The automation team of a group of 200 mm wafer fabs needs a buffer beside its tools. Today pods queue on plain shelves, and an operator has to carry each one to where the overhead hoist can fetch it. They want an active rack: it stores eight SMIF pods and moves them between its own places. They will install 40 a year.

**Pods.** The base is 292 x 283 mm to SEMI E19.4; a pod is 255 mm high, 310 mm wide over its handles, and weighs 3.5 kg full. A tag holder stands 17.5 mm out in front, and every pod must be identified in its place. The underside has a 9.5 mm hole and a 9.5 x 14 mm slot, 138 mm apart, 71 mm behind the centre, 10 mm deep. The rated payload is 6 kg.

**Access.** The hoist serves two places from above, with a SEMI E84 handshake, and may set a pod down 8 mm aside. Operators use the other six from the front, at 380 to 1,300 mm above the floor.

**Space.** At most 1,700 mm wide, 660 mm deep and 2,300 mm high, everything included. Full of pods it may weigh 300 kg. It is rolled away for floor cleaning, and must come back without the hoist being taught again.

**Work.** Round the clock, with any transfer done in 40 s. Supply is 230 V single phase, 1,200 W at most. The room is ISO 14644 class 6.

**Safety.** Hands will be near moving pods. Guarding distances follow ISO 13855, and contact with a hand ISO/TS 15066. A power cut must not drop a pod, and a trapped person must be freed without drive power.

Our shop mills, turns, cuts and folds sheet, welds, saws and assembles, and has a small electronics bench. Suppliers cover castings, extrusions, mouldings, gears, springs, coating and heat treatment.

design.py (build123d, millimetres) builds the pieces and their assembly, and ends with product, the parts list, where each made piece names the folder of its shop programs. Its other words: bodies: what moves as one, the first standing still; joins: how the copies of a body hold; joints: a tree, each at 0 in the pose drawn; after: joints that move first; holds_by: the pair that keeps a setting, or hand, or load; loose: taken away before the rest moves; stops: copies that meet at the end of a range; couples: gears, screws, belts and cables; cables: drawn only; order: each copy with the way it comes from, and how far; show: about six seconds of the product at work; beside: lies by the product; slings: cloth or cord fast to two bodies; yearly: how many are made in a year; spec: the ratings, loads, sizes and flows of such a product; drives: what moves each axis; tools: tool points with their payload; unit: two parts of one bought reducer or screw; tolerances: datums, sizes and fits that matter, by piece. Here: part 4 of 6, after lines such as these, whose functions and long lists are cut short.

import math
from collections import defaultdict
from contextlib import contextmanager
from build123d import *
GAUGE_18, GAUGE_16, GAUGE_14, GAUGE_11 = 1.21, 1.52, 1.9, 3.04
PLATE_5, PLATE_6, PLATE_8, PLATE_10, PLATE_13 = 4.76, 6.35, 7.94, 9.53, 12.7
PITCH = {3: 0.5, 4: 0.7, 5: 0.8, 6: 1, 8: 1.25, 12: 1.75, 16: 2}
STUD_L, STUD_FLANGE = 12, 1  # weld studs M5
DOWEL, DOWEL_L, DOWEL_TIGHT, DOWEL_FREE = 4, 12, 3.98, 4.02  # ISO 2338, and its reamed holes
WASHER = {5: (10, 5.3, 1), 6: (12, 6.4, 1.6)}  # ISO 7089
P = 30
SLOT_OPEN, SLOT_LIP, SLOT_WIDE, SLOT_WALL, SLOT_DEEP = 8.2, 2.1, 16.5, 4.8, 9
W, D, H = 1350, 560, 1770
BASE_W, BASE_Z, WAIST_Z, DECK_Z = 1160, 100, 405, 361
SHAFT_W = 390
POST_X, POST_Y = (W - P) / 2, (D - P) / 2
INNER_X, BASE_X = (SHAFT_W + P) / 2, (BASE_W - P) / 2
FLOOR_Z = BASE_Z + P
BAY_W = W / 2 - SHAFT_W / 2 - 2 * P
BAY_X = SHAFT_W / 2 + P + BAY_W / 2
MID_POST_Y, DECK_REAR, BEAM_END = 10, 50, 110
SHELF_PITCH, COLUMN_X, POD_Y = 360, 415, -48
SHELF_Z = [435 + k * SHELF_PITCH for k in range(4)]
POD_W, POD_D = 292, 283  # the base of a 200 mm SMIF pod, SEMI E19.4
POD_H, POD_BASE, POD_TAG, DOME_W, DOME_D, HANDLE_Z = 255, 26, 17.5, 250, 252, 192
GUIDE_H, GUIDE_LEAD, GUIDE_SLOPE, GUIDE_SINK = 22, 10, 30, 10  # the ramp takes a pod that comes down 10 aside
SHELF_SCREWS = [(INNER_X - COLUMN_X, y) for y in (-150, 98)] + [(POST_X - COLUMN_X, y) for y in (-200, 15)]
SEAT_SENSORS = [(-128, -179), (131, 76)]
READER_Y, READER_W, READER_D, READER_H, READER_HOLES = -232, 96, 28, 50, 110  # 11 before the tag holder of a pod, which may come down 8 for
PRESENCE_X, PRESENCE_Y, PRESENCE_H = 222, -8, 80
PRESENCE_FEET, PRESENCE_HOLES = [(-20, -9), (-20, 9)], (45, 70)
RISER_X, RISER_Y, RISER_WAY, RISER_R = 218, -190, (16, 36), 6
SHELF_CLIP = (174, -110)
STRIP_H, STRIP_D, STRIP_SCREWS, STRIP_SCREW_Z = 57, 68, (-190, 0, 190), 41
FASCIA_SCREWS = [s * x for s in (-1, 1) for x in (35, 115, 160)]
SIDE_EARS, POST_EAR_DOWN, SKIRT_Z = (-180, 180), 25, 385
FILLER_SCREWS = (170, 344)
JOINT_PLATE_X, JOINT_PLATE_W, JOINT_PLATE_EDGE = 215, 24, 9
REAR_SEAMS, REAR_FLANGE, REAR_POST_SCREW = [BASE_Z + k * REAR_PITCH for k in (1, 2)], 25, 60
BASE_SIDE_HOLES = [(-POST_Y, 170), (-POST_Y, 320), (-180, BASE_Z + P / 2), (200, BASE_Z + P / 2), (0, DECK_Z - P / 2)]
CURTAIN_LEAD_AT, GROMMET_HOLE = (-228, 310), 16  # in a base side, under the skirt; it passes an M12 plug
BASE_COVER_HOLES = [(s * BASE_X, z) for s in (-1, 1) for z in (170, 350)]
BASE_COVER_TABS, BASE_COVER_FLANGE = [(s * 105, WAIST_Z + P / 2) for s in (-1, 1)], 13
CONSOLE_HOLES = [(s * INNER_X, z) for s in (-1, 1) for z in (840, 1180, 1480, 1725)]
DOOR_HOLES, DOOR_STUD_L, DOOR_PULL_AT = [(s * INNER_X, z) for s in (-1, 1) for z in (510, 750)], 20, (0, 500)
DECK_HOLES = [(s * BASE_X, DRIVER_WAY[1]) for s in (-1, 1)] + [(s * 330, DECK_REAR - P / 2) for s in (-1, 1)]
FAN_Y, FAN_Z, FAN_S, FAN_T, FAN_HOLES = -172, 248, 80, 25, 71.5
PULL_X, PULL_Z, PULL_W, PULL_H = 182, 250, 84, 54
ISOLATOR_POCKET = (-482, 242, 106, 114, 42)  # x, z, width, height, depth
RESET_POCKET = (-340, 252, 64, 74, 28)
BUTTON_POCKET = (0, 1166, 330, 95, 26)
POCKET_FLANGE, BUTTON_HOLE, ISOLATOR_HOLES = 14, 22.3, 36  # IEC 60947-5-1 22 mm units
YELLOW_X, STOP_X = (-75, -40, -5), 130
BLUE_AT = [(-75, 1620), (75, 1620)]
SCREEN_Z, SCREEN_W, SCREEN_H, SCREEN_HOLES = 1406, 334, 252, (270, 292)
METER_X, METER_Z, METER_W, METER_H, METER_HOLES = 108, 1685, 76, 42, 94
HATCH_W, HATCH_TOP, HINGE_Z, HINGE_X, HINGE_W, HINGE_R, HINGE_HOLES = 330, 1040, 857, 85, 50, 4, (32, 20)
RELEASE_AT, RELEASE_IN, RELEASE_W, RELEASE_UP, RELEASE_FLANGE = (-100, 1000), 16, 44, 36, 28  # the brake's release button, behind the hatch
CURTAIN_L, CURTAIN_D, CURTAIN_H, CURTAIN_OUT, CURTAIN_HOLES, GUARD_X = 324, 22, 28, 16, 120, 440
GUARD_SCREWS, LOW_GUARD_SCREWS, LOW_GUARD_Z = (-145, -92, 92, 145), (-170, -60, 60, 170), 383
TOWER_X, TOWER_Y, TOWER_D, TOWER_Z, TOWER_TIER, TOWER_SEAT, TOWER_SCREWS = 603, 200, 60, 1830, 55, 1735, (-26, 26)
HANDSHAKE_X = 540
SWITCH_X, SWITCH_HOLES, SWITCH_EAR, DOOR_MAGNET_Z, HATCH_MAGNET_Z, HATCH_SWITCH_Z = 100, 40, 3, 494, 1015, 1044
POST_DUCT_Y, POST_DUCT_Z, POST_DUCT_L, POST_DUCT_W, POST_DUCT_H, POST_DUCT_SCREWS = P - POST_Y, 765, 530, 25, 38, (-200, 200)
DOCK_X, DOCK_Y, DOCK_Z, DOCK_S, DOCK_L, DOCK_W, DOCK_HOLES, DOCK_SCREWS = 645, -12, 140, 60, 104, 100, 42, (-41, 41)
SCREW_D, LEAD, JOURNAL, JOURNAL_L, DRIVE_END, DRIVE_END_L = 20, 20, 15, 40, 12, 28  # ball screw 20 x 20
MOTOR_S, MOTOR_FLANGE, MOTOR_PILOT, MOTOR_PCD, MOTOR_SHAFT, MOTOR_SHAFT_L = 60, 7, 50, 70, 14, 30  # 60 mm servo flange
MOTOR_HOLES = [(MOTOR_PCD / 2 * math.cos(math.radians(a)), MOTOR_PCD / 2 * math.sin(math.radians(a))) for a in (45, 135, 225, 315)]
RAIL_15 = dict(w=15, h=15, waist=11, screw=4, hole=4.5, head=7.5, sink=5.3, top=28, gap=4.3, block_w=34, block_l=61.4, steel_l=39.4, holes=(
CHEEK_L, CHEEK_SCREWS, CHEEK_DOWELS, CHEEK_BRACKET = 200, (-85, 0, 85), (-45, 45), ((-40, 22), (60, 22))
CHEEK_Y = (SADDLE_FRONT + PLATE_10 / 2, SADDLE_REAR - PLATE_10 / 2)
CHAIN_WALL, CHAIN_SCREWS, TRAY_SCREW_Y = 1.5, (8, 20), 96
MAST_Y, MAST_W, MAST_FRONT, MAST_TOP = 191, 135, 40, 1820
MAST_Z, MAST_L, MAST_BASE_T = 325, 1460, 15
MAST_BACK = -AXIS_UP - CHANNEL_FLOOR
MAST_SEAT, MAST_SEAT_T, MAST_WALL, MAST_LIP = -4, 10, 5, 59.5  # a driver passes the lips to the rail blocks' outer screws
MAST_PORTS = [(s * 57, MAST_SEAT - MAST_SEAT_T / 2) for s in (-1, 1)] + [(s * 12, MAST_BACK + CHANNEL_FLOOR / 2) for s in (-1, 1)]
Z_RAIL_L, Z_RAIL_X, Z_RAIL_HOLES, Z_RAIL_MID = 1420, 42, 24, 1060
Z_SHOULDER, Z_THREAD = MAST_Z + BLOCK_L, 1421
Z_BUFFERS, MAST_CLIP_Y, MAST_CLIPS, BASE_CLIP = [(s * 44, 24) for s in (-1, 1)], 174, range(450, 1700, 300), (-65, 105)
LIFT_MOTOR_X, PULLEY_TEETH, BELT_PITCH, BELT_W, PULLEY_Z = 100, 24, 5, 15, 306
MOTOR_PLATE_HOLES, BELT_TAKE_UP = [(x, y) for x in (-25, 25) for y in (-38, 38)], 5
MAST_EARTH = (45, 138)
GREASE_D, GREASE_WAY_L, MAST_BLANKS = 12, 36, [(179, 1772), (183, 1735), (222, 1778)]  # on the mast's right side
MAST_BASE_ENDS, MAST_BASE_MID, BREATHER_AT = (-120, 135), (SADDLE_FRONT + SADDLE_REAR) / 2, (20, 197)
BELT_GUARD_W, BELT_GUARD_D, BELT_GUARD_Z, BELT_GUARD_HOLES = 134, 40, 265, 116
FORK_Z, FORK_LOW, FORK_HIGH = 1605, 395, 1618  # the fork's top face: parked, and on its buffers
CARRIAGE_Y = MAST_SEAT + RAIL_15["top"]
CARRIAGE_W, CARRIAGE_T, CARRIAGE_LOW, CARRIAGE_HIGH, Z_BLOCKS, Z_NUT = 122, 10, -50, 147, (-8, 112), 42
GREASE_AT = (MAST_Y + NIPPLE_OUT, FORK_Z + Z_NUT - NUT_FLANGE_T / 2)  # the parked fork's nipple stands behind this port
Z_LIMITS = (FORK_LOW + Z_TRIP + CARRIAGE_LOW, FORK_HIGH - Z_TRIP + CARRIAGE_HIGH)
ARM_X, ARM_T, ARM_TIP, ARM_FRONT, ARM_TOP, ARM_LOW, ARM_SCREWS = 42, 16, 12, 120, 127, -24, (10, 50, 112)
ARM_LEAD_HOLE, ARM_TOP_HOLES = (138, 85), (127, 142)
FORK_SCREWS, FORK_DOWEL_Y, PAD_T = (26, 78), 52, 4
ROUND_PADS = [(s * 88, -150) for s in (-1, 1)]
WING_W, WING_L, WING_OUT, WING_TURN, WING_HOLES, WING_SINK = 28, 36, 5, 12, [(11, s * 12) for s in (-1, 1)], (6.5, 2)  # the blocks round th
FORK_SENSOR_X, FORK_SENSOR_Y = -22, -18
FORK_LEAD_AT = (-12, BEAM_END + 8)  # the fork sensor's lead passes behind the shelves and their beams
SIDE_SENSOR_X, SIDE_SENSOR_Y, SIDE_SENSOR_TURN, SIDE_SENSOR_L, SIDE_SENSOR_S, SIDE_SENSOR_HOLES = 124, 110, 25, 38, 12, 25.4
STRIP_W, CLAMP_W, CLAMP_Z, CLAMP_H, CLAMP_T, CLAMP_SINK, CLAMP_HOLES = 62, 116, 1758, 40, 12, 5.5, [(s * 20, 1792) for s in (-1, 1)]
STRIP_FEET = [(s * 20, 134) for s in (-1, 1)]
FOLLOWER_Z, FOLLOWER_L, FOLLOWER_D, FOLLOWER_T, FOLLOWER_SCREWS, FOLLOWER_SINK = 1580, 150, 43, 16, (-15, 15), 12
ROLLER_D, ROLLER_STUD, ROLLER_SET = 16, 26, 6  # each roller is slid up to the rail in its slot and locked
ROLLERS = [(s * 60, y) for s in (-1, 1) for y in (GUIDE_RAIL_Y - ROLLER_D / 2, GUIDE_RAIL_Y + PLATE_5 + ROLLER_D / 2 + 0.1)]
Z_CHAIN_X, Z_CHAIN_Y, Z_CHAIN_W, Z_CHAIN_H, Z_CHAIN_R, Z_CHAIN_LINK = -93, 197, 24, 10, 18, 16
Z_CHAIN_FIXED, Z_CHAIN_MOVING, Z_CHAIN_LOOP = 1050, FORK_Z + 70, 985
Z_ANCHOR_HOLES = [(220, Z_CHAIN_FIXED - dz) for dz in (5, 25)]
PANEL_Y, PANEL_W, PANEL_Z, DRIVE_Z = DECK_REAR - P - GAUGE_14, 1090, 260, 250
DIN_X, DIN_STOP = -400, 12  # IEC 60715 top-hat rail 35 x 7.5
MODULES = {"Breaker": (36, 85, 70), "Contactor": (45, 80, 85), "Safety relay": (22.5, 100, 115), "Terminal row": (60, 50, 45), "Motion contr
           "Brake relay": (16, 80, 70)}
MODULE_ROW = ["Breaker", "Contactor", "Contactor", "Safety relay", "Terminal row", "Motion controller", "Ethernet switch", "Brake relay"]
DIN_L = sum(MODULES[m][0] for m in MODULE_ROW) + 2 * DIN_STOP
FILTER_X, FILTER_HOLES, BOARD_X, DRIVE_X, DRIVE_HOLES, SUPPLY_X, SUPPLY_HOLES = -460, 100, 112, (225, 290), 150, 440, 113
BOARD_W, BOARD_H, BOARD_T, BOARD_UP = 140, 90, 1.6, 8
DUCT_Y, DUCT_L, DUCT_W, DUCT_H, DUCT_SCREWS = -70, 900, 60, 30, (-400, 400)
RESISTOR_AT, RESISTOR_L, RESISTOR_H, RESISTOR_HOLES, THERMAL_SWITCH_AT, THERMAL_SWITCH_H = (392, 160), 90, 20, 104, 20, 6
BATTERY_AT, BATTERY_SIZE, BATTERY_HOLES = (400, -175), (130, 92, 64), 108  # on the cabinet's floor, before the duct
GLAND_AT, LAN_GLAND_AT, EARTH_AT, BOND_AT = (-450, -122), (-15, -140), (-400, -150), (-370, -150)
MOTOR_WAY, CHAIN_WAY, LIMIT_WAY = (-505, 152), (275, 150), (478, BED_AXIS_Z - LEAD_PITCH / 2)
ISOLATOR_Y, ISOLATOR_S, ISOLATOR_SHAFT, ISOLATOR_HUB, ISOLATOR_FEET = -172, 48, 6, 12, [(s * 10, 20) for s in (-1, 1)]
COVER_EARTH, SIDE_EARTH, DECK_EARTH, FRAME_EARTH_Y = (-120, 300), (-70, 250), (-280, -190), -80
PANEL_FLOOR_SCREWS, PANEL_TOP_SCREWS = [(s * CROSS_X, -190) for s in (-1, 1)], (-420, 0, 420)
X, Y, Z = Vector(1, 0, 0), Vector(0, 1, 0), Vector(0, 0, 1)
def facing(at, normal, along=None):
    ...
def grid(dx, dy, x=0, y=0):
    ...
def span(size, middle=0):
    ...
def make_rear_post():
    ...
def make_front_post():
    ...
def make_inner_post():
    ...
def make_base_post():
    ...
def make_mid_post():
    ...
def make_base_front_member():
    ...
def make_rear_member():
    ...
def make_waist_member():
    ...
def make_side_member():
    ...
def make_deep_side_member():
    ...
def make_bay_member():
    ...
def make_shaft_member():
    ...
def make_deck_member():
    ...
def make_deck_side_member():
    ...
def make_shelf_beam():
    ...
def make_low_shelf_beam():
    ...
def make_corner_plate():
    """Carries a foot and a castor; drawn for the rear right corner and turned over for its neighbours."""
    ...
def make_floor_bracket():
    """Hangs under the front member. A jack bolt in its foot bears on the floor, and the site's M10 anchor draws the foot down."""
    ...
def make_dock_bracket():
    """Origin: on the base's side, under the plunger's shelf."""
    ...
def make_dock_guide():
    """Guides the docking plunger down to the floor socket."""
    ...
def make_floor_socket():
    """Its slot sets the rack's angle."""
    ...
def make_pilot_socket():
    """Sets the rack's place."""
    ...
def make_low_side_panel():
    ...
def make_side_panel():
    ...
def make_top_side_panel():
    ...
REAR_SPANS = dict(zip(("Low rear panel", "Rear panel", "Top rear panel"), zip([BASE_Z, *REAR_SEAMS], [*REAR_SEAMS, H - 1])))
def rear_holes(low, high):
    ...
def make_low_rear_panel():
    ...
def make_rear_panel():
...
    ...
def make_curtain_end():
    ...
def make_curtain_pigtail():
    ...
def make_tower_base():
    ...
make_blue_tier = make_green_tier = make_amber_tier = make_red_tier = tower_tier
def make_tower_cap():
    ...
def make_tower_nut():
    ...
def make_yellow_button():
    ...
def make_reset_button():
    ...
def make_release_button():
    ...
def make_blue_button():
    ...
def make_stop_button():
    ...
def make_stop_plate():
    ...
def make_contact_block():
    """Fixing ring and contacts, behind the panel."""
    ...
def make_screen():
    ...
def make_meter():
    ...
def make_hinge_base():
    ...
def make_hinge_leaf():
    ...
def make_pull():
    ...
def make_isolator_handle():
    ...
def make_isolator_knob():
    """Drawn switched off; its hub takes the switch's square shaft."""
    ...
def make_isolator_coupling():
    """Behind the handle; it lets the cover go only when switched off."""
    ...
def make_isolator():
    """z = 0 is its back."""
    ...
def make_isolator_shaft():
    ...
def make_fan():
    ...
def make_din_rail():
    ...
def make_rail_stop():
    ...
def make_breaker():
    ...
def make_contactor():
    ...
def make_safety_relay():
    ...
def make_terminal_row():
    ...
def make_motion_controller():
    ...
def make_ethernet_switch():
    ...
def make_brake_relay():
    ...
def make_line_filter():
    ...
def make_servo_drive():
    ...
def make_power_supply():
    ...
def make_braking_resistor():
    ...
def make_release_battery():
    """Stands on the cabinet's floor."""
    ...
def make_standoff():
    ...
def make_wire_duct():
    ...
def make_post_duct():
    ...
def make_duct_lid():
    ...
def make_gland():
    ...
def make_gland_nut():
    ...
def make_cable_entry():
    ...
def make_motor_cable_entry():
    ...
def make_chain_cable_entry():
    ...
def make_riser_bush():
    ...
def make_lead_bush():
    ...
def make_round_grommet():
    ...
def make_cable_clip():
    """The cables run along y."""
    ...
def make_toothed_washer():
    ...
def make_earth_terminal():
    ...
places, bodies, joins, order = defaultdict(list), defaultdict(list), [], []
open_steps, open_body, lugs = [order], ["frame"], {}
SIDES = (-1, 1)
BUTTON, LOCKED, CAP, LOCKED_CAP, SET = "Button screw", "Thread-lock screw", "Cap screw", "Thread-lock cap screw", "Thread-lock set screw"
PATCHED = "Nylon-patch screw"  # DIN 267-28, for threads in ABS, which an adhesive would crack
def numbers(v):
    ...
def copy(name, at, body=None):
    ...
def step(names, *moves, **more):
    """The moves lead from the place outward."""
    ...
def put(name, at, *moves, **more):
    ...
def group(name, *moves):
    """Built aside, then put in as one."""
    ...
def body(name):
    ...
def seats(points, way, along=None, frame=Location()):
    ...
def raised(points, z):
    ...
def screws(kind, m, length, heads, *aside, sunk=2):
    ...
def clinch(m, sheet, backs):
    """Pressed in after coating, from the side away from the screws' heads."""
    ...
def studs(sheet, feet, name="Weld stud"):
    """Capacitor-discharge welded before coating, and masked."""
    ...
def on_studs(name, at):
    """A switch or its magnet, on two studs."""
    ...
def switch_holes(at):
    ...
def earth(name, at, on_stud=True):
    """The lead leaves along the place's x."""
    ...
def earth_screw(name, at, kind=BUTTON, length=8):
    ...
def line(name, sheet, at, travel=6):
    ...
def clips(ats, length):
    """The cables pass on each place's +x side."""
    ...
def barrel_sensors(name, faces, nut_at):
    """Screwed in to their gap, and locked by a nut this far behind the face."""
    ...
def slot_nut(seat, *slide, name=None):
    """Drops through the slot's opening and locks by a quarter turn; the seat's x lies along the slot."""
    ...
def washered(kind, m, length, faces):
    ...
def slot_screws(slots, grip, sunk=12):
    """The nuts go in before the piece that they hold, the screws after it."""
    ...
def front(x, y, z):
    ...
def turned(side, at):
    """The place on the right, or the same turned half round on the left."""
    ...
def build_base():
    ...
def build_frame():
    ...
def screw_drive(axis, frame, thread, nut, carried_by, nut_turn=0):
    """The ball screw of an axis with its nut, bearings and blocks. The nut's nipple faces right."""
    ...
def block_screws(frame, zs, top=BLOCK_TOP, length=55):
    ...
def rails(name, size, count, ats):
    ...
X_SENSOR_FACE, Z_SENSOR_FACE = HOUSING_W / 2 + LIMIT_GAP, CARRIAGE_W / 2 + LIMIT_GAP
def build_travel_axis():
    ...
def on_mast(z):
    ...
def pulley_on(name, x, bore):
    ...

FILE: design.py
def build_mast():
    base, rail_y = Location((0, MAST_Y, MAST_Z)), MAST_Y - MAST_SEAT
    mast = put("Mast", on_mast(MAST_Z))
    line("Hole plug", mast, facing((MAST_W / 2, *GREASE_AT), X), 10)
    screws(LOCKED, 4, 6, seats([(MAST_W / 2, y, z) for y, z in MAST_BLANKS], X))
    rails("Lift rail", RAIL_15, Z_RAIL_HOLES, [facing((s * Z_RAIL_X, rail_y, Z_RAIL_MID), -Y, Z) for s in SIDES])
    carriage = front(0, MAST_Y - CARRIAGE_Y, FORK_Z)
    with body("fork"):
        for z in Z_BLOCKS:
            put("Lift rail block", [facing((s * Z_RAIL_X, rail_y, FORK_Z + z), -Y, Z) for s in SIDES], Z * (MAST_TOP - FORK_Z - z))
    with group("lift screw", -Y * 90):
        screw_drive("Lift", on_mast(Z_SHOULDER), Z_THREAD, on_mast(FORK_Z + Z_NUT), "fork", 180)
    block_screws(on_mast(0), Z_BLOCK_SCREWS)
    with body("fork"):
        # The carriage is screwed to blocks that stand on their rails; the housing's screws are tightened once it has run its stroke, with the nut at the fixed bearings
        put("Carriage", carriage, Z * (MAST_TOP - FORK_Z - CARRIAGE_LOW))
        screws(CAP, 4, 10, seats(raised(CARRIAGE_BLOCK_SCREWS, CARRIAGE_T - CARRIAGE_SINK[4]), Z, frame=carriage))
        screws(CAP, 5, 12, seats(raised(CARRIAGE_NUT_SCREWS, CARRIAGE_T - CARRIAGE_SINK[5]), Z, frame=carriage))
    with group("mast base", -Z * 50):
        put("Mast base", base)
        put("Buffer", [base * Pos(x, -y) for x, y in Z_BUFFERS], Z * 12)
    screws(CAP, 6, 20, seats([(x, -y, MAST_BASE_SINK - MAST_BASE_T) for x, y in MAST_PORTS], -Z, frame=base))
    with body("lift screw"):
        pulley_on("Screw pulley", 0, DRIVE_END)
    plate = Location((LIFT_MOTOR_X, MAST_Y, MAST_Z - MAST_BASE_T))
    with group("lift motor", X * 80):
        motor = plate * facing((0, 0, 0), -Z, X)
        step([copy("Lift motor", motor), copy("Lift motor shaft", motor, "lift motor")])
        with body("lift motor"):
            pulley_on("Motor pulley", LIFT_MOTOR_X, MOTOR_SHAFT)
        put("Motor plate", plate, -Z * 40)
        screws(CAP, 5, 12, seats(raised(MOTOR_HOLES, -MOTOR_FLANGE), -Z, frame=motor))
    put("Lift belt", Location((0, MAST_Y, BELT_Z)), in_place="wound")  # hung round the screw's pulley, then slid up the motor's from its open end
    washered(LOCKED_CAP, 5, 25, seats(raised(MOTOR_PLATE_HOLES, MAST_BASE_T), Z, frame=plate))
    earth_screw("mast", Location((*MAST_EARTH, MAST_Z)), LOCKED, 10)
    head = on_mast(MAST_Z + MAST_L)
    with group("mast head", Z * 30):
        put("Mast head", head)
        put("Buffer", seats(raised(Z_BUFFERS, 0), -Z, frame=head), -Z * 12)
        put("Breather", Location((*BREATHER_AT, MAST_TOP)), Z * 8)
    screws(CAP, 6, 30, seats(raised(MAST_PORTS[:2], HEAD_H - HEAD_SINK), Z, frame=head))
    barrel_sensors("Limit sensor", [facing((-Z_SENSOR_FACE, MAST_Y - LIMIT_Y, z), X, Z) for z in Z_LIMITS], MAST_W / 2 - Z_SENSOR_FACE)
    clips(seats([(-MAST_W / 2, MAST_CLIP_Y, z) for z in MAST_CLIPS], -X, Y), 6)
    clips([facing((*BASE_CLIP, MAST_Z), Z, Y)], 10)
    strip_y = MAST_Y - MAST_FRONT
    put("Mast strip", Location((0, strip_y, MAST_Z)), -Y * 20)
    screws(LOCKED, 5, 12, seats(raised(STRIP_FEET, MAST_Z + GAUGE_11), Z))
    put("Strip clamp", front(0, strip_y - GAUGE_11, CLAMP_Z), -Y * 20)
    screws(CAP, 4, 16, seats([(x, strip_y - GAUGE_11 - CLAMP_T + CLAMP_SINK, z) for x, z in CLAMP_HOLES], -Y))
    with group("chain anchor", -X * 20):
        anchor = put("Chain anchor", Location((-MAST_W / 2, Z_CHAIN_BACK, Z_CHAIN_FIXED)))
        clinch(3, anchor, seats([(Z_CHAIN_X, Z_CHAIN_BACK + GAUGE_14, Z_CHAIN_FIXED - z) for z in CHAIN_SCREWS], Y))
    screws(LOCKED, 4, 6, seats([(-MAST_W / 2 - GAUGE_14, y, z) for y, z in Z_ANCHOR_HOLES], -X))


def build_fork():
    top = Location((0, 0, FORK_Z))
    bar = top * Pos(0, 0, ARM_TOP)
    with group("arms", -Y * 45):
        tie = put("Arm tie", top)
        joins.append([put("Lead bush", top * Pos(*FORK_LEAD_AT), Z * 10), tie, "press"])
        for s in SIDES:
            arm = put("Fork arm", top * Pos(s * ARM_X, 0), s * X * 20)
            if s < 0:
                joins.append([put("Lead bush", top * facing((-ARM_X - ARM_T / 2, *ARM_LEAD_HOLE), -X), -X * 10), arm, "press"])
            joins.append([put("Dowel", top * Pos(s * ARM_X, FORK_DOWEL_Y, -PLATE_8 - DOWEL_L / 2), Z * 10), arm, "press"])
        screws(LOCKED, 5, 20, seats(raised(TIE_SCREWS, 0), Z, frame=top))
        with group("chain arm", Z * 20):
            chain_arm = put("Chain arm", bar)
            clinch(3, chain_arm, seats([(Z_CHAIN_X, Z_CHAIN_Y - Z_CHAIN_H / 2 - GAUGE_14, Z_CHAIN_MOVING - z) for z in CHAIN_SCREWS], -Y))
            clinch(3, chain_arm, seats(raised(SIDE_SENSOR_SCREWS, 0), -Z, frame=bar))
            put("Side sensor", [bar * at * Pos(0, 0, GAUGE_14) for at in SIDE_SENSORS], Z * 20)
            screws(PATCHED, 3, 16, seats(raised(SIDE_SENSOR_SCREWS, GAUGE_14 + SIDE_SENSOR_S), Z, frame=bar))
        screws(LOCKED, 3, 8, seats([(s * ARM_X, y, GAUGE_14) for s in SIDES for y in ARM_TOP_HOLES], Z, frame=bar))
    screws(CAP, 5, 40, seats([(s * ARM_X, ARM_FRONT + ARM_SINK, z) for s in SIDES for z in ARM_SCREWS], -Y, frame=top))
    with group("fork", Z * 20):
        fork = put("Fork", top)
        joins.extend([put("Registration pin", top * at, Z * 12), fork, "press"] for at in WINGS)
        put("Wing block", [top * at for at in WINGS], Z * 15)
        screws(LOCKED, 3, 8, seats(raised(WING_SCREWS, PAD_T - WING_SINK[1]), Z, frame=top))
        put("Fork sensor", top * Pos(FORK_SENSOR_X, FORK_SENSOR_Y), -Z * 20)
        screws(PATCHED, 3, 16, seats(raised(FORK_SENSOR_SCREWS, 0), Z, frame=top))
        pads = put("Long pad", [top * Pos(s * ARM_X, 0) for s in SIDES], Z * 10) + put("Round pad", [top * Pos(*at) for at in ROUND_PADS], Z * 10)
        joins.extend([pad, fork, "glue"] for pad in pads)
    screws(LOCKED, 5, 20, seats([(s * ARM_X, y, 0) for s in SIDES for y in FORK_SCREWS], Z, frame=top))


def raise_mast():
    """Before the frame stands round it, so that a driver reaches its foot from above."""
    with body("mast"):
        with group("mast", Z * 60):
            build_mast()
        screws(CAP, 5, 25, seats([(x, y, MAST_Z) for x in CHEEK_SCREWS for y in CHEEK_Y], Z))
        for s, x in zip(SIDES, MAST_BASE_ENDS):
            guard = turned(s, (s * x, MAST_BASE_MID, MAST_Z - MAST_BASE_T))
            put("Belt guard", guard, s * X * (BELT_GUARD_D + 5))
            screws(LOCKED, 4, 8, seats([(GAUGE_16, y, MAST_BASE_T / 2) for y in span(BELT_GUARD_HOLES)], X, frame=guard))


def finish_lift_axis():
    with body("mast"):
        back = MAST_Y - MAST_BACK
        with group("follower", Z * 30):
            put("Follower", Location((0, back, FOLLOWER_Z)))
            studs_at = [Location((x, y, FOLLOWER_Z)) for x, y in ROLLERS]
            put("Roller", studs_at, -Z * (ROLLER_STUD + 2))
            put("Washer M6", [at * Pos(0, 0, FOLLOWER_T) for at in studs_at], Z * 12)
            put("Roller nut", [at * Pos(0, 0, FOLLOWER_T + WASHER[6][2]) for at in studs_at], Z * 12)
        screws(CAP, 5, 40, seats([(x, back + FOLLOWER_D - FOLLOWER_SINK, FOLLOWER_Z + FOLLOWER_T / 2) for x in FOLLOWER_SCREWS], Y))
        with body("fork"):
            build_fork()
        put("Lift chain", facing((Z_CHAIN_X, Z_CHAIN_Y + Z_CHAIN_R, Z_CHAIN_LOOP), -Y, Z), -X * 30)
        screws(LOCKED, 3, 6, seats([(Z_CHAIN_X, Z_CHAIN_BACK - CHAIN_WALL, Z_CHAIN_FIXED - z) for z in CHAIN_SCREWS], -Y))
    with body("fork"):
        screws(LOCKED, 3, 6, seats([(Z_CHAIN_X, Z_CHAIN_Y - Z_CHAIN_H / 2 + CHAIN_WALL, Z_CHAIN_MOVING - z) for z in CHAIN_SCREWS], Y))


# Cabinet

MODULE_X = [DIN_X + DIN_STOP + sum(MODULES[m][0] for m in MODULE_ROW[:k]) + MODULES[name][0] / 2 for k, name in enumerate(MODULE_ROW)]


def on_wall(points, out=0):
    return [front(x, PANEL_Y - out, z) for x, z in points]


def rail_stop(at):
    put("Rail stop", on_wall([at]), -Y * 20)
    screws(BUTTON, 4, 16, on_wall([at], 12))


def build_cabinet():
    floor = FLOOR_Z + GAUGE_14
    slots = seats(raised(PANEL_FLOOR_SCREWS, FLOOR_Z), Z, Y) + [front(x, DECK_REAR - P, DECK_Z - P / 2) for x in PANEL_TOP_SCREWS]
    with slot_screws(slots, GAUGE_14), group("backplate", -Y * 5, Z * 6, -Y * 320):
        plate = put("Backplate", Location((0, 0, FLOOR_Z)))
        for m, points in ((4, WALL_SCREWS), (3, BOARD_SCREWS)):
            clinch(m, plate, seats([(x, PANEL_Y + GAUGE_14, z) for x, z in points], Y))
        for m, points in ((4, FLOOR_SCREWS), (5, [EARTH_AT, BOND_AT])):
            clinch(m, plate, seats(raised(points, FLOOR_Z), -Z))
        line("Motor cable entry", plate, *on_wall([MOTOR_WAY]))
        line("Chain cable entry", plate, *on_wall([CHAIN_WAY]))
        line("Cable entry", plate, *on_wall([LIMIT_WAY]))
        put("DIN rail", on_wall([(DIN_X, PANEL_Z)]), -Y * 20)
        screws(BUTTON, 4, 6, on_wall(DIN_SCREWS, 1))
        rail_stop(STOP_SCREWS[0])
        for name, x in zip(MODULE_ROW, MODULE_X):
            put(name, on_wall([(x, PANEL_Z)]), X * (DIN_X + DIN_L - x + MODULES[name][0] / 2 + 2), -Y * 20)
        rail_stop(STOP_SCREWS[1])
        put("Line filter", on_wall([(FILTER_X, PANEL_Z)]), -Y * 20)
        put("Servo drive", on_wall([(x, DRIVE_Z) for x in DRIVE_X]), -Y * 20)
        put("Power supply", on_wall([(SUPPLY_X, PANEL_Z)]), -Y * 20)
        put("Braking resistor", on_wall([RESISTOR_AT])[0] * Rot(0, 0, 90), -Y * 20)
        screws(BUTTON, 4, 6, on_wall(FILTER_SCREWS + DRIVE_SCREWS + SUPPLY_SCREWS + RESISTOR_SCREWS, 2))
        put("Standoff", on_wall(BOARD_SCREWS), -Y * 10)
        put("Interface board", on_wall([(BOARD_X, PANEL_Z)], BOARD_UP), -Y * 20)
        screws(BUTTON, 3, 6, on_wall(BOARD_SCREWS, BOARD_UP + BOARD_T))
        put("Wire duct", Location((0, DUCT_Y, floor)), Z * 10)
        screws(BUTTON, 4, 6, seats([(x, DUCT_Y, floor + 1.5) for x in DUCT_SCREWS], Z))
        put("Release battery", Location((*BATTERY_AT, floor)), Z * 10)
        screws(BUTTON, 4, 6, seats(raised(BATTERY_SCREWS, floor + 2), Z))
        earth_screw("cord", facing((*EARTH_AT, floor), Z, -Y))
        earth_screw("backplate", facing((*BOND_AT, floor), Z, Y))
    put("Gland", seats(raised([GLAND_AT, LAN_GLAND_AT], FLOOR_Z), -Z), -Z * 40)
    put("Gland nut", [Location((*at, floor)) for at in (GLAND_AT, LAN_GLAND_AT)], Z * 15, -Y * 180)
    x, z = ISOLATOR_POCKET[:2]
    with group("main switch", Z * 5, -Y * 150):
        put("Isolator bracket", Location((x, ISOLATOR_Y, floor)))
        step([copy("Isolator", front(x, ISOLATOR_Y, z)), copy("Isolator shaft", front(x, ISOLATOR_Y, z), "isolator")], -Y * 20)
        screws(BUTTON, 4, 12, seats([(u, ISOLATOR_Y + GAUGE_11, v) for u, v in grid(ISOLATOR_HOLES, ISOLATOR_HOLES, x, z)], Y))
    screws(BUTTON, 4, 8, seats(raised(ISOLATOR_SCREWS, floor + GAUGE_11), Z))
    bond = facing((P / 2 - BASE_X, FRAME_EARTH_Y, DECK_Z - P / 2), X, -Y)
    with slot_screws([bond], 1.6):
        earth("frame", bond, False)
    with slot_screws([facing((x, y, DECK_Z), Z, Y if abs(x) == BASE_X else X) for x, y in DECK_HOLES], GAUGE_16), group("deck", Z * (STUD_L + 1), X * W):
        deck, bond = put("Deck", Location((0, 0, DECK_Z))), facing((*DECK_EARTH, DECK_Z), -Z, Y)
        studs(deck, [bond])
        earth("deck", bond)
        for ways, along in ((DECK_WAYS[::2], Y), (DECK_WAYS[1::2], X)):
            for at in seats(raised(ways, DECK_Z + GAUGE_16), Z, along):
                line("Cable entry", deck, at)


# Shelves


def build_shelf(s, z):
    on = lambda points, up=0: [(s * (COLUMN_X + x), y, z + up) for x, y in points]
    with slot_screws(seats(on(SHELF_SCREWS), -Z, Y), PLATE_8):
        plate = put("Shelf plate", Location((s * COLUMN_X, 0, z - PLATE_8 / 2), (0, 90 - 90 * s, 0)), s * X * (BAY_W + 2 * P))
    line("Riser bush", plate, *seats(on([(RISER_X, RISER_Y)]), Z, Y), 12)
    put("Pod guide", [Pos(s * COLUMN_X, 0, z) * Location(at, turn) for at, turn in GUIDES], Z * 20)
    screws(BUTTON, 4, 20, seats(on(GUIDE_SCREWS, GUIDE_H - GUIDE_SINK), Z), sunk=GUIDE_SINK + 2)
    barrel_sensors("Seat sensor", seats(on(SEAT_SENSORS, -0.3), Z), PLATE_8 - 0.3)
    clips(seats(on([SHELF_CLIP], -PLATE_8), -Z, -s * X), 10)
    put("Tag reader", Location((s * COLUMN_X, READER_Y, z)), Z * 20)
    screws(BUTTON, 4, 10, seats(on(READER_SCREWS, 2), Z))
    bracket = turned(s, (COLUMN_X + PRESENCE_X, PRESENCE_Y, z))
    with group(f"presence sensor {len(places['Shelf plate'])}", Z * 20):
        put("Sensor bracket", bracket)
        put("Presence sensor", bracket * Pos(-GAUGE_14, 0), -s * X * 20)
        screws(BUTTON, 3, 8, seats([(0, 0, up) for up in PRESENCE_HOLES], X, frame=bracket))
    screws(BUTTON, 4, 10, seats(on(PRESENCE_SCREWS, GAUGE_14), Z))
    if z != SHELF_Z[3]:
        fascia = front(s * BAY_X, -D / 2, z)
        with slot_screws(seats([(x, P / 2, 0) for x in FASCIA_SCREWS], Z, X, fascia), GAUGE_14), group(f"fascia {len(places['Fascia']) + 1}", -Y * 80):
            clinch(4, put("Shelf strip", Location(fascia.position)), seats([(x, STRIP_SCREW_Z, -GAUGE_11) for x in STRIP_SCREWS], -Z, frame=fascia))
            put("Fascia", fascia, -Y * 20)
            screws(BUTTON, 4, 8, seats([(x, STRIP_SCREW_Z, GAUGE_14) for x in STRIP_SCREWS], Z, frame=fascia))


# Covers and controls

FRONT = front(0, -D / 2, 0)


def on_front(points, out=0):
    return seats(raised(points, out), Z, X, FRONT)


def upright_slots(points):
    return seats(raised(points, 0), Z, Y, FRONT)


def buttons(name, points, face, t):
    """face: how far the panel's front stands before the frame."""
    put(name, on_front(points, face), -Y * 20)
    put("Contact block", on_front(points, face - t), Y * 20)


def behind(z, out=0):
    """A switch's or magnet's place on the back of a front panel."""
    return facing((SWITCH_X, -D / 2 - out, z), Y, X)


def build_base_cover():
    with slot_screws(upright_slots(BASE_COVER_HOLES) + on_front(BASE_COVER_TABS), GAUGE_16), group("base cover", -Y * 100):
        cover = put("Base cover", FRONT)
        for name, (x, z, *_) in (("Isolator pocket", ISOLATOR_POCKET), ("Reset pocket", RESET_POCKET)):
            joins.append([put(name, on_front([(x, z)]), Y * 20), cover, "weld"])
        bond = facing((COVER_EARTH[0], -D / 2, COVER_EARTH[1]), Y, -Z)
        studs(cover, [bond])
        earth("cover", bond)
        for s in SIDES:
            joins.append([put("Pull", on_front([(s * PULL_X, PULL_Z)], GAUGE_16), -Y * 25), cover, "snap"])
        buttons("Reset button", [RESET_POCKET[:2]], -RESET_POCKET[4], GAUGE_16)
        at, depth = ISOLATOR_POCKET[:2], ISOLATOR_POCKET[4]
        put("Isolator coupling", on_front([at], -depth - GAUGE_16), Y * 20)
        step([copy("Isolator handle", *on_front([at], -depth)), copy("Isolator knob", *on_front([at], -depth), "isolator")], -Y * 60)
        screws(BUTTON, 4, 20, on_front(grid(ISOLATOR_HOLES, ISOLATOR_HOLES, *at), 8 - depth))

def build_console():
    t, (_, row_z, _, _, depth) = GAUGE_14, BUTTON_POCKET
    for s in SIDES:
        at = facing((s * SHAFT_W / 2, POST_DUCT_Y, POST_DUCT_Z), -s * X, Z)
        with slot_screws([at * Pos(x, 0) for x in POST_DUCT_SCREWS], 1.5, POST_DUCT_H):
            duct = put("Post duct", at, -s * X * 20)
        line("Duct lid", duct, at)
    with slot_screws(upright_slots(CONSOLE_HOLES), t), group("console", -Y * 70):
        console = put("Console", FRONT)
        joins.append([put("Button pocket", on_front([BUTTON_POCKET[:2]]), Y * 20), console, "weld"])
        joins.append([put("Release bracket", on_front([RELEASE_AT]), Y * 20), console, "weld"])
        studs(console, switch_holes(behind(HATCH_SWITCH_Z)))
        clinch(3, console, seats(raised(hinge_holes(-1), 0), -Z, frame=FRONT))
        on_studs("Door switch", behind(HATCH_SWITCH_Z))
        buttons("Yellow button", [(x, row_z) for x in YELLOW_X], -depth, GAUGE_16)
        put("Stop plate", on_front([(STOP_X, row_z)], -depth), -Y * 30)
        buttons("Stop button", [(STOP_X, row_z)], 1 - depth, 1 + GAUGE_16)
        buttons("Blue button", BLUE_AT, t, t)
        buttons("Release button", [RELEASE_AT], -RELEASE_IN, t)
        put("Screen", on_front([(0, SCREEN_Z)]), Y * 20)
        screws(BUTTON, 4, 10, on_front(grid(*SCREEN_HOLES, 0, SCREEN_Z), t))
        put("Meter", on_front([(s * METER_X, METER_Z) for s in SIDES]), Y * 20)
        screws(BUTTON, 3, 8, on_front(METER_SCREWS, t))
        with body("hatch"), group("hatch", -Y * 20):
            hatch = put("Hatch", on_front([(0, 0)], t))
            studs(hatch, switch_holes(behind(HATCH_MAGNET_Z, t)), "Hatch stud")
            clinch(3, hatch, seats(raised(hinge_holes(1), t), -Z, frame=FRONT))
            on_studs("Switch magnet", behind(HATCH_MAGNET_Z, t))
        for pin in on_front([(s * HINGE_X, HINGE_Z) for s in SIDES], 2 * t + HINGE_R):
            step([copy("Hinge base", pin), copy("Hinge leaf", pin, "hatch")], -Y * 20)
        screws(BUTTON, 3, 8, on_front(hinge_holes(-1), 2 * t + HINGE_R - 2))
        with body("hatch"):
            screws(BUTTON, 3, 6, on_front(hinge_holes(1), 2 * t + HINGE_R - 2))
    switch = Location((SWITCH_X, -POST_Y, WAIST_Z + 2 * P))
    with slot_screws(switch_holes(switch), SWITCH_EAR):
        put("Door switch", switch, Z * 20)
    for seat in upright_slots(DOOR_HOLES):
        slot_nut(seat)
    screws(SET, 5, DOOR_STUD_L, on_front(DOOR_HOLES, DOOR_STUD_L - SLOT_DEEP))  # run down on the slots' floor, they lock their nuts; the door hangs on them
    with group("shaft door", -Y * 30):
        studs(put("Shaft door", FRONT), switch_holes(behind(DOOR_MAGNET_Z)))
        on_studs("Switch magnet", behind(DOOR_MAGNET_Z))
        put("Door pull", on_front([DOOR_PULL_AT], t), -Y * 10)
        screws(PATCHED, 4, 8, seats(raised([DOOR_PULL_AT], 0), -Z, frame=FRONT))
    put("Knurled nut", on_front(DOOR_HOLES, t), -Y * 12)


def curtain(s, at, move):
    """Its pigtail points outward."""
    half_turn = at * Rot(0, 0, 180)
    parts = [copy("Curtain", at), copy("Curtain window", at), copy("Curtain cap", at), copy("Curtain cap", half_turn), copy("Curtain end", half_turn), copy("Curtain pigtail", at)]
    step(parts, move)
    screws(BUTTON, 4, 8, seats([(k * CURTAIN_HOLES / 2, 0, GAUGE_14) for k in SIDES], Z, frame=at))


def build_side(s):
    t, outer = GAUGE_16, s * X
    panel = facing((s * (BASE_W + t) / 2 - t / 2, 0, 0), X, Y)
    slots = [facing((s * BASE_W / 2, y, z), outer, Z if y == -POST_Y else Y) for y, z in BASE_SIDE_HOLES]
    with slot_screws(slots, t), group(f"base side {len(places['Fan']) + 1}", outer * 30):
        bond = facing((s * BASE_W / 2, *SIDE_EARTH), -outer, -Z)
        sheet = put("Base side panel", panel)
        studs(sheet, [bond])
        earth(s, bond)
        line("Round grommet", sheet, facing((s * (BASE_W / 2 + t), *CURTAIN_LEAD_AT), outer, Y))
        put("Fan", facing((s * BASE_W / 2, FAN_Y, FAN_Z), -outer, Y), -outer * 20)
        screws(BUTTON, 4, 12, seats([(s * (BASE_W / 2 + t), y, z) for y, z in grid(FAN_HOLES, FAN_HOLES, FAN_Y, FAN_Z)], outer))
    filler = facing((s * (POST_X - P), D / 2 - P - t / 2, FLOOR_Z + FILLER_H / 2), -s * Y, outer)
    with slot_screws(seats([(s * (POST_X - P), D / 2 - P, z) for z in FILLER_SCREWS], -Y, Z), t):
        put("Corner filler", filler, -Y * 20)
    for x, along, way in ((JOINT_PLATE_X, X, -outer), (POST_X, Y, outer)):
        with slot_screws(seats([(s * x, z, 0) for z in span(P, WAIST_Z + P)], Z, along, FRONT), GAUGE_14):
            put("Joint plate", facing((s * x, -D / 2, WAIST_Z + P), -Y, way), -Y * 20)
    ear_slots = lambda z: seats([(s * W / 2, y, z) for y in SIDE_EARS], outer, Y)
    with slot_screws(ear_slots(SHELF_Z[0] + P / 2), t):
        put("Skirt", turned(s, (W / 2, 0, SKIRT_Z)), outer * 100)
    feet = [SHELF_Z[0] + 2 * P] + [z + P for z in SHELF_Z[1:]]
    for name, foot, head in zip(("Low side panel", "Side panel", "Side panel", "Top side panel"), feet, [*SHELF_Z[1:], H - P]):
        with slot_screws(ear_slots(head + P / 2) + seats([(s * W / 2, k * POST_Y, head - POST_EAR_DOWN) for k in SIDES], outer, Z), t):
            put(name, turned(s, (W / 2, 0, foot)), Z * 9, outer * 20)
    bracket, axis = turned(s, (BASE_W / 2, DOCK_Y, DOCK_Z)), Location((s * DOCK_X, DOCK_Y, DOCK_Z))
    with slot_screws(seats([(0, y, BASE_Z + P / 2 - DOCK_Z) for y in DOCK_SCREWS], X, Y, bracket), PLATE_5):
        put("Dock bracket", bracket, outer * 20)
    put("Dock guide", axis, -Z * 20)
    screws(BUTTON, 5, 16, seats(raised(grid(DOCK_HOLES, DOCK_HOLES), PLATE_5), Z, frame=axis))
    clamp = axis * Pos(0, 0, PLATE_5)
    step([copy("Dock clamp", clamp), copy("Dock handle", clamp), copy("Dock plunger", clamp, DOCKS[s])], Z * 130)
    with slot_screws(seats([(s * GUARD_X + x, -POST_Y, H) for x in GUARD_SCREWS], Z, X), GAUGE_14), group(f"top curtain {len(places['Top guard']) + 1}", Z * 50):
        put("Top guard", Location((s * GUARD_X, -D / 2, H)))
        curtain(s, facing((s * GUARD_X, -D / 2 - CURTAIN_OUT, H), Z, outer), -Z * 50)
    with slot_screws(on_front([(s * GUARD_X + x, WAIST_Z + P / 2) for x in LOW_GUARD_SCREWS]), GAUGE_14):
        put("Low guard", Location((s * GUARD_X, -D / 2, LOW_GUARD_Z)), -Y * 20)
    curtain(s, facing((s * GUARD_X, -D / 2 - CURTAIN_OUT, LOW_GUARD_Z + GAUGE_14), -Z, outer), outer * (BAY_W + 5))
    unit = facing((s * HANDSHAKE_X, P - D / 2, H - P / 2), Y, X)
    with slot_screws(switch_holes(unit), SWITCH_EAR):
        put("Handshake unit", unit, Y * 20)
    put("Floor socket" if s > 0 else "Pilot socket", Location((s * DOCK_X, DOCK_Y, 0)), outer * 80)


def build_tower():
    bracket, axis = Location((W / 2 - P, TOWER_Y, TOWER_SEAT)), lambda z: Location((TOWER_X, TOWER_Y, z))
    with slot_screws(seats([(0, y, H - P / 2 - TOWER_SEAT) for y in TOWER_SCREWS], -X, Y, bracket), PLATE_5):
        put("Tower bracket", bracket, -X * 20)
    tiers = [copy(name, axis(TOWER_Z + k * TOWER_TIER)) for k, name in enumerate(("Blue tier", "Green tier", "Amber tier", "Red tier", "Tower cap"))]
    step([copy("Tower base", axis(TOWER_SEAT)), *tiers], Z * 20)
    put("Tower nut", axis(TOWER_SEAT - PLATE_5 - 6), -Z * 15)


def build_rear():
    back = facing((0, D / 2, 0), Y, -X)
    for name, heights in REAR_SPANS.items():
        with slot_screws([back * facing((x, z, 0), Z, Y if abs(x) == POST_X else X) for x, z in rear_holes(*heights)], GAUGE_18):
            put(name, back, Y * (REAR_FLANGE + 10))


def load_pod(s, z, shelf):
    at = Location((s * COLUMN_X, POD_Y, z))
    parts = [copy("Pod base", at), copy("Pod dome", at), *[copy("Pod handle", at * turned(k, (DOME_W / 2, 0, HANDLE_Z))) for k in SIDES]]
    step(parts, *([Z * POD_H] if z == SHELF_Z[3] else [Z * (STRIP_H + 5), -Y * (POD_D + 100)]))
    if open_body[-1] == "frame":
        joins.append([parts[0], shelf, "rests"])


build_base()
build_travel_axis()
raise_mast()
build_frame()
PORTS = [(s, z) for z in SHELF_Z for s in SIDES]
PICKED = {(1, SHELF_Z[3]): "right pod", (-1, SHELF_Z[3]): "left pod"}
DOCKS = {-1: "left dock", 1: "right dock"}
for port in PORTS:
    build_shelf(*port)
build_cabinet()
finish_lift_axis()
build_base_cover()
build_console()
for side in SIDES:
    build_side(side)
build_tower()
build_rear()
for number, port in enumerate(PORTS, 1):
    with body(PICKED.get(port, "frame")):
        load_pod(*port, f"Shelf plate-{number}")


def copies(name, piece):
    return [at * piece for at in places[name]]


if __name__ == "__main__":
    assembly = Compound(children=[
        *copies("Base front member", make_base_front_member()),  # Base front member
        *copies("Side member", make_side_member()),  # Side member
        *copies("Rear member", make_rear_member()),  # Rear member
        *copies("Rear post", make_rear_post()),  # Rear post
        *copies("Anchor nut", make_anchor_nut()),  # Anchor nut
        *copies("Anchor", make_anchor()),  # Anchor
        *copies("Anchor screw", make_anchor_screw()),  # Anchor screw
        *copies("Slot nut", make_slot_nut()),  # Slot nut
        *copies("Corner plate", make_corner_plate()),  # Corner plate
        *copies("Button screw M5x16", button_screw(5, 16)),  # Button screw M5x16
        *copies("Castor fork", make_castor_fork()),  # Castor fork
        *copies("Castor wheel", make_castor_wheel()),  # Castor wheel
        *copies("Button screw M8x10", button_screw(8, 10)),  # Button screw M8x10
        *copies("Foot", make_foot()),  # Foot
        *copies("Foot nut", make_foot_nut()),  # Foot nut
        *copies("Jack bolt", make_jack_bolt()),  # Jack bolt
        *copies("Floor bracket", make_floor_bracket()),  # Floor bracket
        *copies("Button screw M5x12", button_screw(5, 12)),  # Button screw M5x12
        *copies("Bed", make_bed()),  # Bed
        *copies("Travel rail", make_travel_rail()),  # Travel rail
        *copies("Cap screw M5x20", cap_screw(5, 20)),  # Cap screw M5x20
        *copies("Travel ball screw", make_travel_ball_screw()),  # Travel ball screw
        *copies("Travel ball nut", make_travel_ball_nut()),  # Travel ball nut
        *copies("Grease nipple", make_grease_nipple()),  # Grease nipple
        *copies("Travel nut housing", make_travel_nut_housing()),  # Travel nut housing
        *copies("Bearing cap", make_bearing_cap()),  # Bearing cap
        *copies("Fixed bearing inner", make_fixed_bearing_inner()),  # Fixed bearing inner
        *copies("Fixed bearing outer", make_fixed_bearing_outer()),  # Fixed bearing outer
        *copies("Bearing block", make_bearing_block()),  # Bearing block
        *copies("Thread-lock cap screw M4x12", cap_screw(4, 12)),  # Thread-lock cap screw M4x12
        *copies("Bearing spacer", make_bearing_spacer()),  # Bearing spacer
        *copies("Lock nut", make_lock_nut()),  # Lock nut
        *copies("Tail bearing inner", make_tail_bearing_inner()),  # Tail bearing inner
        *copies("Tail bearing outer", make_tail_bearing_outer()),  # Tail bearing outer
        *copies("Circlip", make_circlip()),  # Circlip
        *copies("Tail block", make_tail_block()),  # Tail block
        *copies("Travel motor", make_travel_motor()),  # Travel motor
        *copies("Travel motor shaft", make_travel_motor_shaft()),  # Travel motor shaft
        *copies("Coupling", make_coupling()),  # Coupling
        *copies("Thread-lock set screw M5x8", set_screw(5, 8)),  # Thread-lock set screw M5x8
        *copies("Motor mount", make_motor_mount()),  # Motor mount
        *copies("Cap screw M5x16", cap_screw(5, 16)),  # Cap screw M5x16
        *copies("Cap screw M6x55", cap_screw(6, 55)),  # Cap screw M6x55
        *copies("Cap screw M6x65", cap_screw(6, 65)),  # Cap screw M6x65
        *copies("Coupling guard", make_coupling_guard()),  # Coupling guard
        *copies("Thread-lock screw M4x8", button_screw(4, 8)),  # Thread-lock screw M4x8
        *copies("Limit sensor", make_limit_sensor()),  # Limit sensor
        *copies("Sensor nut", make_sensor_nut()),  # Sensor nut
        *copies("Cable clip", make_cable_clip()),  # Cable clip
        *copies("Button screw M4x6", button_screw(4, 6)),  # Button screw M4x6
        *copies("Toothed washer", make_toothed_washer()),  # Toothed washer
        *copies("Earth terminal", make_earth_terminal()),  # Earth terminal
        *copies("Button screw M5x8", button_screw(5, 8)),  # Button screw M5x8
        *copies("Travel rail block", make_travel_rail_block()),  # Travel rail block
        *copies("Saddle", make_saddle()),  # Saddle
        *copies("Cheek", make_cheek()),  # Cheek
        *copies("Cap screw M5x25", cap_screw(5, 25)),  # Cap screw M5x25
        *copies("Dowel", make_dowel()),  # Dowel
        *copies("Cap screw M5x14", cap_screw(5, 14)),  # Cap screw M5x14
        *copies("Bed end", make_bed_end()),  # Bed end
        *copies("Button screw M4x12", button_screw(4, 12)),  # Button screw M4x12
        *copies("Buffer", make_buffer()),  # Buffer
        *copies("Travel cover", make_travel_cover()),  # Travel cover
        *copies("Cover splice", make_cover_splice()),  # Cover splice
        *copies("Clinch nut M3", clinch_nut(3)),  # Clinch nut M3
        *copies("Coupling lid", make_coupling_lid()),  # Coupling lid
        *copies("Button screw M3x6", button_screw(3, 6)),  # Button screw M3x6
        *copies("Button screw M4x8", button_screw(4, 8)),  # Button screw M4x8
        *copies("Chain tray", make_chain_tray()),  # Chain tray
        *copies("Travel chain", make_travel_chain()),  # Travel chain
        *copies("Chain bracket", make_chain_bracket()),  # Chain bracket
        *copies("Thread-lock screw M5x10", button_screw(5, 10)),  # Thread-lock screw M5x10
        *copies("Thread-lock screw M3x6", button_screw(3, 6)),  # Thread-lock screw M3x6
        *copies("Mast", make_mast()),  # Mast
        *copies("Hole plug", make_hole_plug()),  # Hole plug
        *copies("Thread-lock screw M4x6", button_screw(4, 6)),  # Thread-lock screw M4x6
        *copies("Lift rail", make_lift_rail()),  # Lift rail
        *copies("Cap screw M4x16", cap_screw(4, 16)),  # Cap screw M4x16
        *copies("Lift ball screw", make_lift_ball_screw()),  # Lift ball screw
        *copies("Lift ball nut", make_lift_ball_nut()),  # Lift ball nut
        *copies("Lift nut housing", make_lift_nut_housing()),  # Lift nut housing
        *copies("Carriage", make_carriage()),  # Carriage
        *copies("Lift rail block", make_lift_rail_block()),  # Lift rail block
        *copies("Cap screw M4x10", cap_screw(4, 10)),  # Cap screw M4x10
        *copies("Cap screw M5x12", cap_screw(5, 12)),  # Cap screw M5x12
        *copies("Mast base", make_mast_base()),  # Mast base
        *copies("Cap screw M6x20", cap_screw(6, 20)),  # Cap screw M6x20
        *copies("Screw pulley", make_screw_pulley()),  # Screw pulley
        *copies("Thread-lock set screw M5x6", set_screw(5, 6)),  # Thread-lock set screw M5x6
        *copies("Lift motor", make_lift_motor()),  # Lift motor
        *copies("Lift motor shaft", make_lift_motor_shaft()),  # Lift motor shaft
        *copies("Motor pulley", make_motor_pulley()),  # Motor pulley
        *copies("Motor plate", make_motor_plate()),  # Motor plate
        *copies("Lift belt", make_lift_belt()),  # Lift belt
        *copies("Washer M5", washer(5)),  # Washer M5
        *copies("Thread-lock cap screw M5x25", cap_screw(5, 25)),  # Thread-lock cap screw M5x25
        *copies("Mast head", make_mast_head()),  # Mast head
        *copies("Breather", make_breather()),  # Breather
        *copies("Cap screw M6x30", cap_screw(6, 30)),  # Cap screw M6x30
        *copies("Thread-lock screw M4x10", button_screw(4, 10)),  # Thread-lock screw M4x10
        *copies("Mast strip", make_mast_strip()),  # Mast strip
        *copies("Thread-lock screw M5x12", button_screw(5, 12)),  # Thread-lock screw M5x12
        *copies("Strip clamp", make_strip_clamp()),  # Strip clamp
        *copies("Chain anchor", make_chain_anchor()),  # Chain anchor
        *copies("Belt guard", make_belt_guard()),  # Belt guard
        *copies("Base post", make_base_post()),  # Base post
        *copies("Mid post", make_mid_post()),  # Mid post
        *copies("Deck side member", make_deck_side_member()),  # Deck side member
        *copies("Deck member", make_deck_member()),  # Deck member
        *copies("Waist member", make_waist_member()),  # Waist member
        *copies("Front post", make_front_post()),  # Front post
        *copies("Deep side member", make_deep_side_member()),  # Deep side member
        *copies("Low shelf beam", make_low_shelf_beam()),  # Low shelf beam
        *copies("Inner post", make_inner_post()),  # Inner post
        *copies("Shaft member", make_shaft_member()),  # Shaft member
        *copies("Bay member", make_bay_member()),  # Bay member
        *copies("Shelf beam", make_shelf_beam()),  # Shelf beam
        *copies("Guide rail", make_guide_rail()),  # Guide rail
        *copies("Window", make_window()),  # Window
        *copies("Post cap", make_post_cap()),  # Post cap
        *copies("Wide post cap", make_wide_post_cap()),  # Wide post cap
        *copies("Shelf plate", make_shelf_plate()),  # Shelf plate
        *copies("Riser bush", make_riser_bush()),  # Riser bush
        *copies("Pod guide", make_pod_guide()),  # Pod guide
        *copies("Button screw M4x20", button_screw(4, 20)),  # Button screw M4x20
        *copies("Seat sensor", make_seat_sensor()),  # Seat sensor
        *copies("Button screw M4x10", button_screw(4, 10)),  # Button screw M4x10
        *copies("Tag reader", make_tag_reader()),  # Tag reader
        *copies("Sensor bracket", make_sensor_bracket()),  # Sensor bracket
        *copies("Presence sensor", make_presence_sensor()),  # Presence sensor
        *copies("Button screw M3x8", button_screw(3, 8)),  # Button screw M3x8
        *copies("Fascia", make_fascia()),  # Fascia
        *copies("Shelf strip", make_shelf_strip()),  # Shelf strip
        *copies("Clinch nut M4", clinch_nut(4)),  # Clinch nut M4
        *copies("Backplate", make_backplate()),  # Backplate
        *copies("Clinch nut M5", clinch_nut(5)),  # Clinch nut M5
        *copies("Motor cable entry", make_motor_cable_entry()),  # Motor cable entry
        *copies("Chain cable entry", make_chain_cable_entry()),  # Chain cable entry
        *copies("Cable entry", make_cable_entry()),  # Cable entry
        *copies("DIN rail", make_din_rail()),  # DIN rail
        *copies("Rail stop", make_rail_stop()),  # Rail stop
        *copies("Button screw M4x16", button_screw(4, 16)),  # Button screw M4x16
        *copies("Breaker", make_breaker()),  # Breaker
        *copies("Contactor", make_contactor()),  # Contactor
        *copies("Safety relay", make_safety_relay()),  # Safety relay
        *copies("Terminal row", make_terminal_row()),  # Terminal row
        *copies("Motion controller", make_motion_controller()),  # Motion controller
        *copies("Ethernet switch", make_ethernet_switch()),  # Ethernet switch
        *copies("Brake relay", make_brake_relay()),  # Brake relay
        *copies("Line filter", make_line_filter()),  # Line filter
        *copies("Servo drive", make_servo_drive()),  # Servo drive
        *copies("Power supply", make_power_supply()),  # Power supply
        *copies("Braking resistor", make_braking_resistor()),  # Braking resistor
        *copies("Standoff", make_standoff()),  # Standoff
        *copies("Interface board", make_interface_board()),  # Interface board
        *copies("Wire duct", make_wire_duct()),  # Wire duct
        *copies("Release battery", make_release_battery()),  # Release battery
        *copies("Gland", make_gland()),  # Gland
        *copies("Gland nut", make_gland_nut()),  # Gland nut
        *copies("Isolator bracket", make_isolator_bracket()),  # Isolator bracket
        *copies("Isolator", make_isolator()),  # Isolator
        *copies("Isolator shaft", make_isolator_shaft()),  # Isolator shaft
        *copies("Deck", make_deck()),  # Deck
        *copies("Weld stud", make_weld_stud()),  # Weld stud
        *copies("Stud nut", make_stud_nut()),  # Stud nut
        *copies("Follower", make_follower()),  # Follower
        *copies("Roller", make_roller()),  # Roller
        *copies("Washer M6", washer(6)),  # Washer M6
        *copies("Roller nut", make_roller_nut()),  # Roller nut
        *copies("Cap screw M5x40", cap_screw(5, 40)),  # Cap screw M5x40
        *copies("Arm tie", make_arm_tie()),  # Arm tie
        *copies("Fork arm", make_fork_arm()),  # Fork arm
        *copies("Chain arm", make_chain_arm()),  # Chain arm
        *copies("Side sensor", make_side_sensor()),  # Side sensor
        *copies("Thread-lock screw M3x8", button_screw(3, 8)),  # Thread-lock screw M3x8
        *copies("Fork", make_fork()),  # Fork
        *copies("Registration pin", make_registration_pin()),  # Registration pin
        *copies("Wing block", make_wing_block()),  # Wing block
        *copies("Fork sensor", make_fork_sensor()),  # Fork sensor
        *copies("Nylon-patch screw M3x16", button_screw(3, 16)),  # Nylon-patch screw M3x16
        *copies("Long pad", make_long_pad()),  # Long pad
        *copies("Round pad", make_round_pad()),  # Round pad
        *copies("Thread-lock screw M5x20", button_screw(5, 20)),  # Thread-lock screw M5x20
        *copies("Lift chain", make_lift_chain()),  # Lift chain
        *copies("Sprung slot nut", make_sprung_slot_nut()),  # Sprung slot nut
        *copies("Base cover", make_base_cover()),  # Base cover
        *copies("Isolator pocket", make_isolator_pocket()),  # Isolator pocket
        *copies("Reset pocket", make_reset_pocket()),  # Reset pocket
        *copies("Pull", make_pull()),  # Pull
        *copies("Reset button", make_reset_button()),  # Reset button
        *copies("Contact block", make_contact_block()),  # Contact block
        *copies("Isolator coupling", make_isolator_coupling()),  # Isolator coupling
        *copies("Isolator handle", make_isolator_handle()),  # Isolator handle
        *copies("Isolator knob", make_isolator_knob()),  # Isolator knob
        *copies("Post duct", make_post_duct()),  # Post duct
        *copies("Duct lid", make_duct_lid()),  # Duct lid
        *copies("Console", make_console()),  # Console
        *copies("Button pocket", make_button_pocket()),  # Button pocket
        *copies("Release bracket", make_release_bracket()),  # Release bracket
        *copies("Door switch", make_door_switch()),  # Door switch
        *copies("Yellow button", make_yellow_button()),  # Yellow button
        *copies("Stop plate", make_stop_plate()),  # Stop plate
        *copies("Stop button", make_stop_button()),  # Stop button
        *copies("Blue button", make_blue_button()),  # Blue button
        *copies("Release button", make_release_button()),  # Release button
        *copies("Screen", make_screen()),  # Screen
        *copies("Meter", make_meter()),  # Meter
        *copies("Hatch", make_hatch()),  # Hatch
        *copies("Hatch stud", make_hatch_stud()),  # Hatch stud
        *copies("Switch magnet", make_switch_magnet()),  # Switch magnet
        *copies("Hinge base", make_hinge_base()),  # Hinge base
        *copies("Hinge leaf", make_hinge_leaf()),  # Hinge leaf
        *copies("Button screw M5x10", button_screw(5, 10)),  # Button screw M5x10
        *copies("Thread-lock set screw M5x20", set_screw(5, 20)),  # Thread-lock set screw M5x20
        *copies("Shaft door", make_shaft_door()),  # Shaft door
        *copies("Door pull", make_door_pull()),  # Door pull
        *copies("Nylon-patch screw M4x8", button_screw(4, 8)),  # Nylon-patch screw M4x8
        *copies("Knurled nut", make_knurled_nut()),  # Knurled nut
        *copies("Fan", make_fan()),  # Fan
        *copies("Base side panel", make_base_side_panel()),  # Base side panel
        *copies("Corner filler", make_corner_filler()),  # Corner filler
        *copies("Joint plate", make_joint_plate()),  # Joint plate
        *copies("Skirt", make_skirt()),  # Skirt
        *copies("Low side panel", make_low_side_panel()),  # Low side panel
        *copies("Side panel", make_side_panel()),  # Side panel
        *copies("Top side panel", make_top_side_panel()),  # Top side panel
        *copies("Dock bracket", make_dock_bracket()),  # Dock bracket
        *copies("Dock guide", make_dock_guide()),  # Dock guide
        *copies("Dock clamp", make_dock_clamp()),  # Dock clamp
        *copies("Dock handle", make_dock_handle()),  # Dock handle
        *copies("Dock plunger", make_dock_plunger()),  # Dock plunger
        *copies("Top guard", make_top_guard()),  # Top guard
        *copies("Curtain", make_curtain()),  # Curtain
        *copies("Curtain window", make_curtain_window()),  # Curtain window
        *copies("Curtain cap", make_curtain_cap()),  # Curtain cap
        *copies("Curtain end", make_curtain_end()),  # Curtain end
        *copies("Curtain pigtail", make_curtain_pigtail()),  # Curtain pigtail
        *copies("Low guard", make_low_guard()),  # Low guard
        *copies("Round grommet", make_round_grommet()),  # Round grommet
        *copies("Lead bush", make_lead_bush()),  # Lead bush
        *copies("Handshake unit", make_handshake_unit()),  # Handshake unit
        *copies("Pilot socket", make_pilot_socket()),  # Pilot socket
        *copies("Floor socket", make_floor_socket()),  # Floor socket
        *copies("Tower bracket", make_tower_bracket()),  # Tower bracket
        *copies("Blue tier", make_blue_tier()),  # Blue tier
        *copies("Green tier", make_green_tier()),  # Green tier
        *copies("Amber tier", make_amber_tier()),  # Amber tier
        *copies("Red tier", make_red_tier()),  # Red tier
        *copies("Tower cap", make_tower_cap()),  # Tower cap
        *copies("Tower base", make_tower_base()),  # Tower base
        *copies("Tower nut", make_tower_nut()),  # Tower nut
        *copies("Low rear panel", make_low_rear_panel()),  # Low rear panel
        *copies("Rear panel", make_rear_panel()),  # Rear panel
        *copies("Top rear panel", make_top_rear_panel()),  # Top rear panel
        *copies("Pod base", make_pod_base()),  # Pod base
        *copies("Pod dome", make_pod_dome()),  # Pod dome
        *copies("Pod handle", make_pod_handle()),  # Pod handle
    ])


# ---------------------------------------------------------------- pieces

BLACK_ANODISED, CLEAR_ANODISED, COATED = "#232325 anodised", "aluminium", "#4b4b4d paint"
ZINC, BLACK_PLASTIC = "zinc steel", "black plastic"
PITCH |= {15: 1, 20: 1.5, 22: 1}  # fine threads of the lock nuts, the gland and the panel units


def made(material, finish, *names):
    return {name: {"folder": name.lower().replace(" ", "_"), "material": material, "finish": finish} for name in names}


def bought(what, material, finish, grams, threads=(), **more):
    return {"bought": what, "material": material, "finish": finish, "grams": grams, **({"threads": list(threads)} if threads else {}), **more}


def thread(male, d, start, way, length, pitch=None):
    return {"male": male, "d": d, "pitch": pitch or PITCH[d], "from": numbers(start), "to": numbers(Vector(start) + way * length)}


def tapped(points, way, d, depth):
    return [thread(False, d, p, way, depth) for p in points]
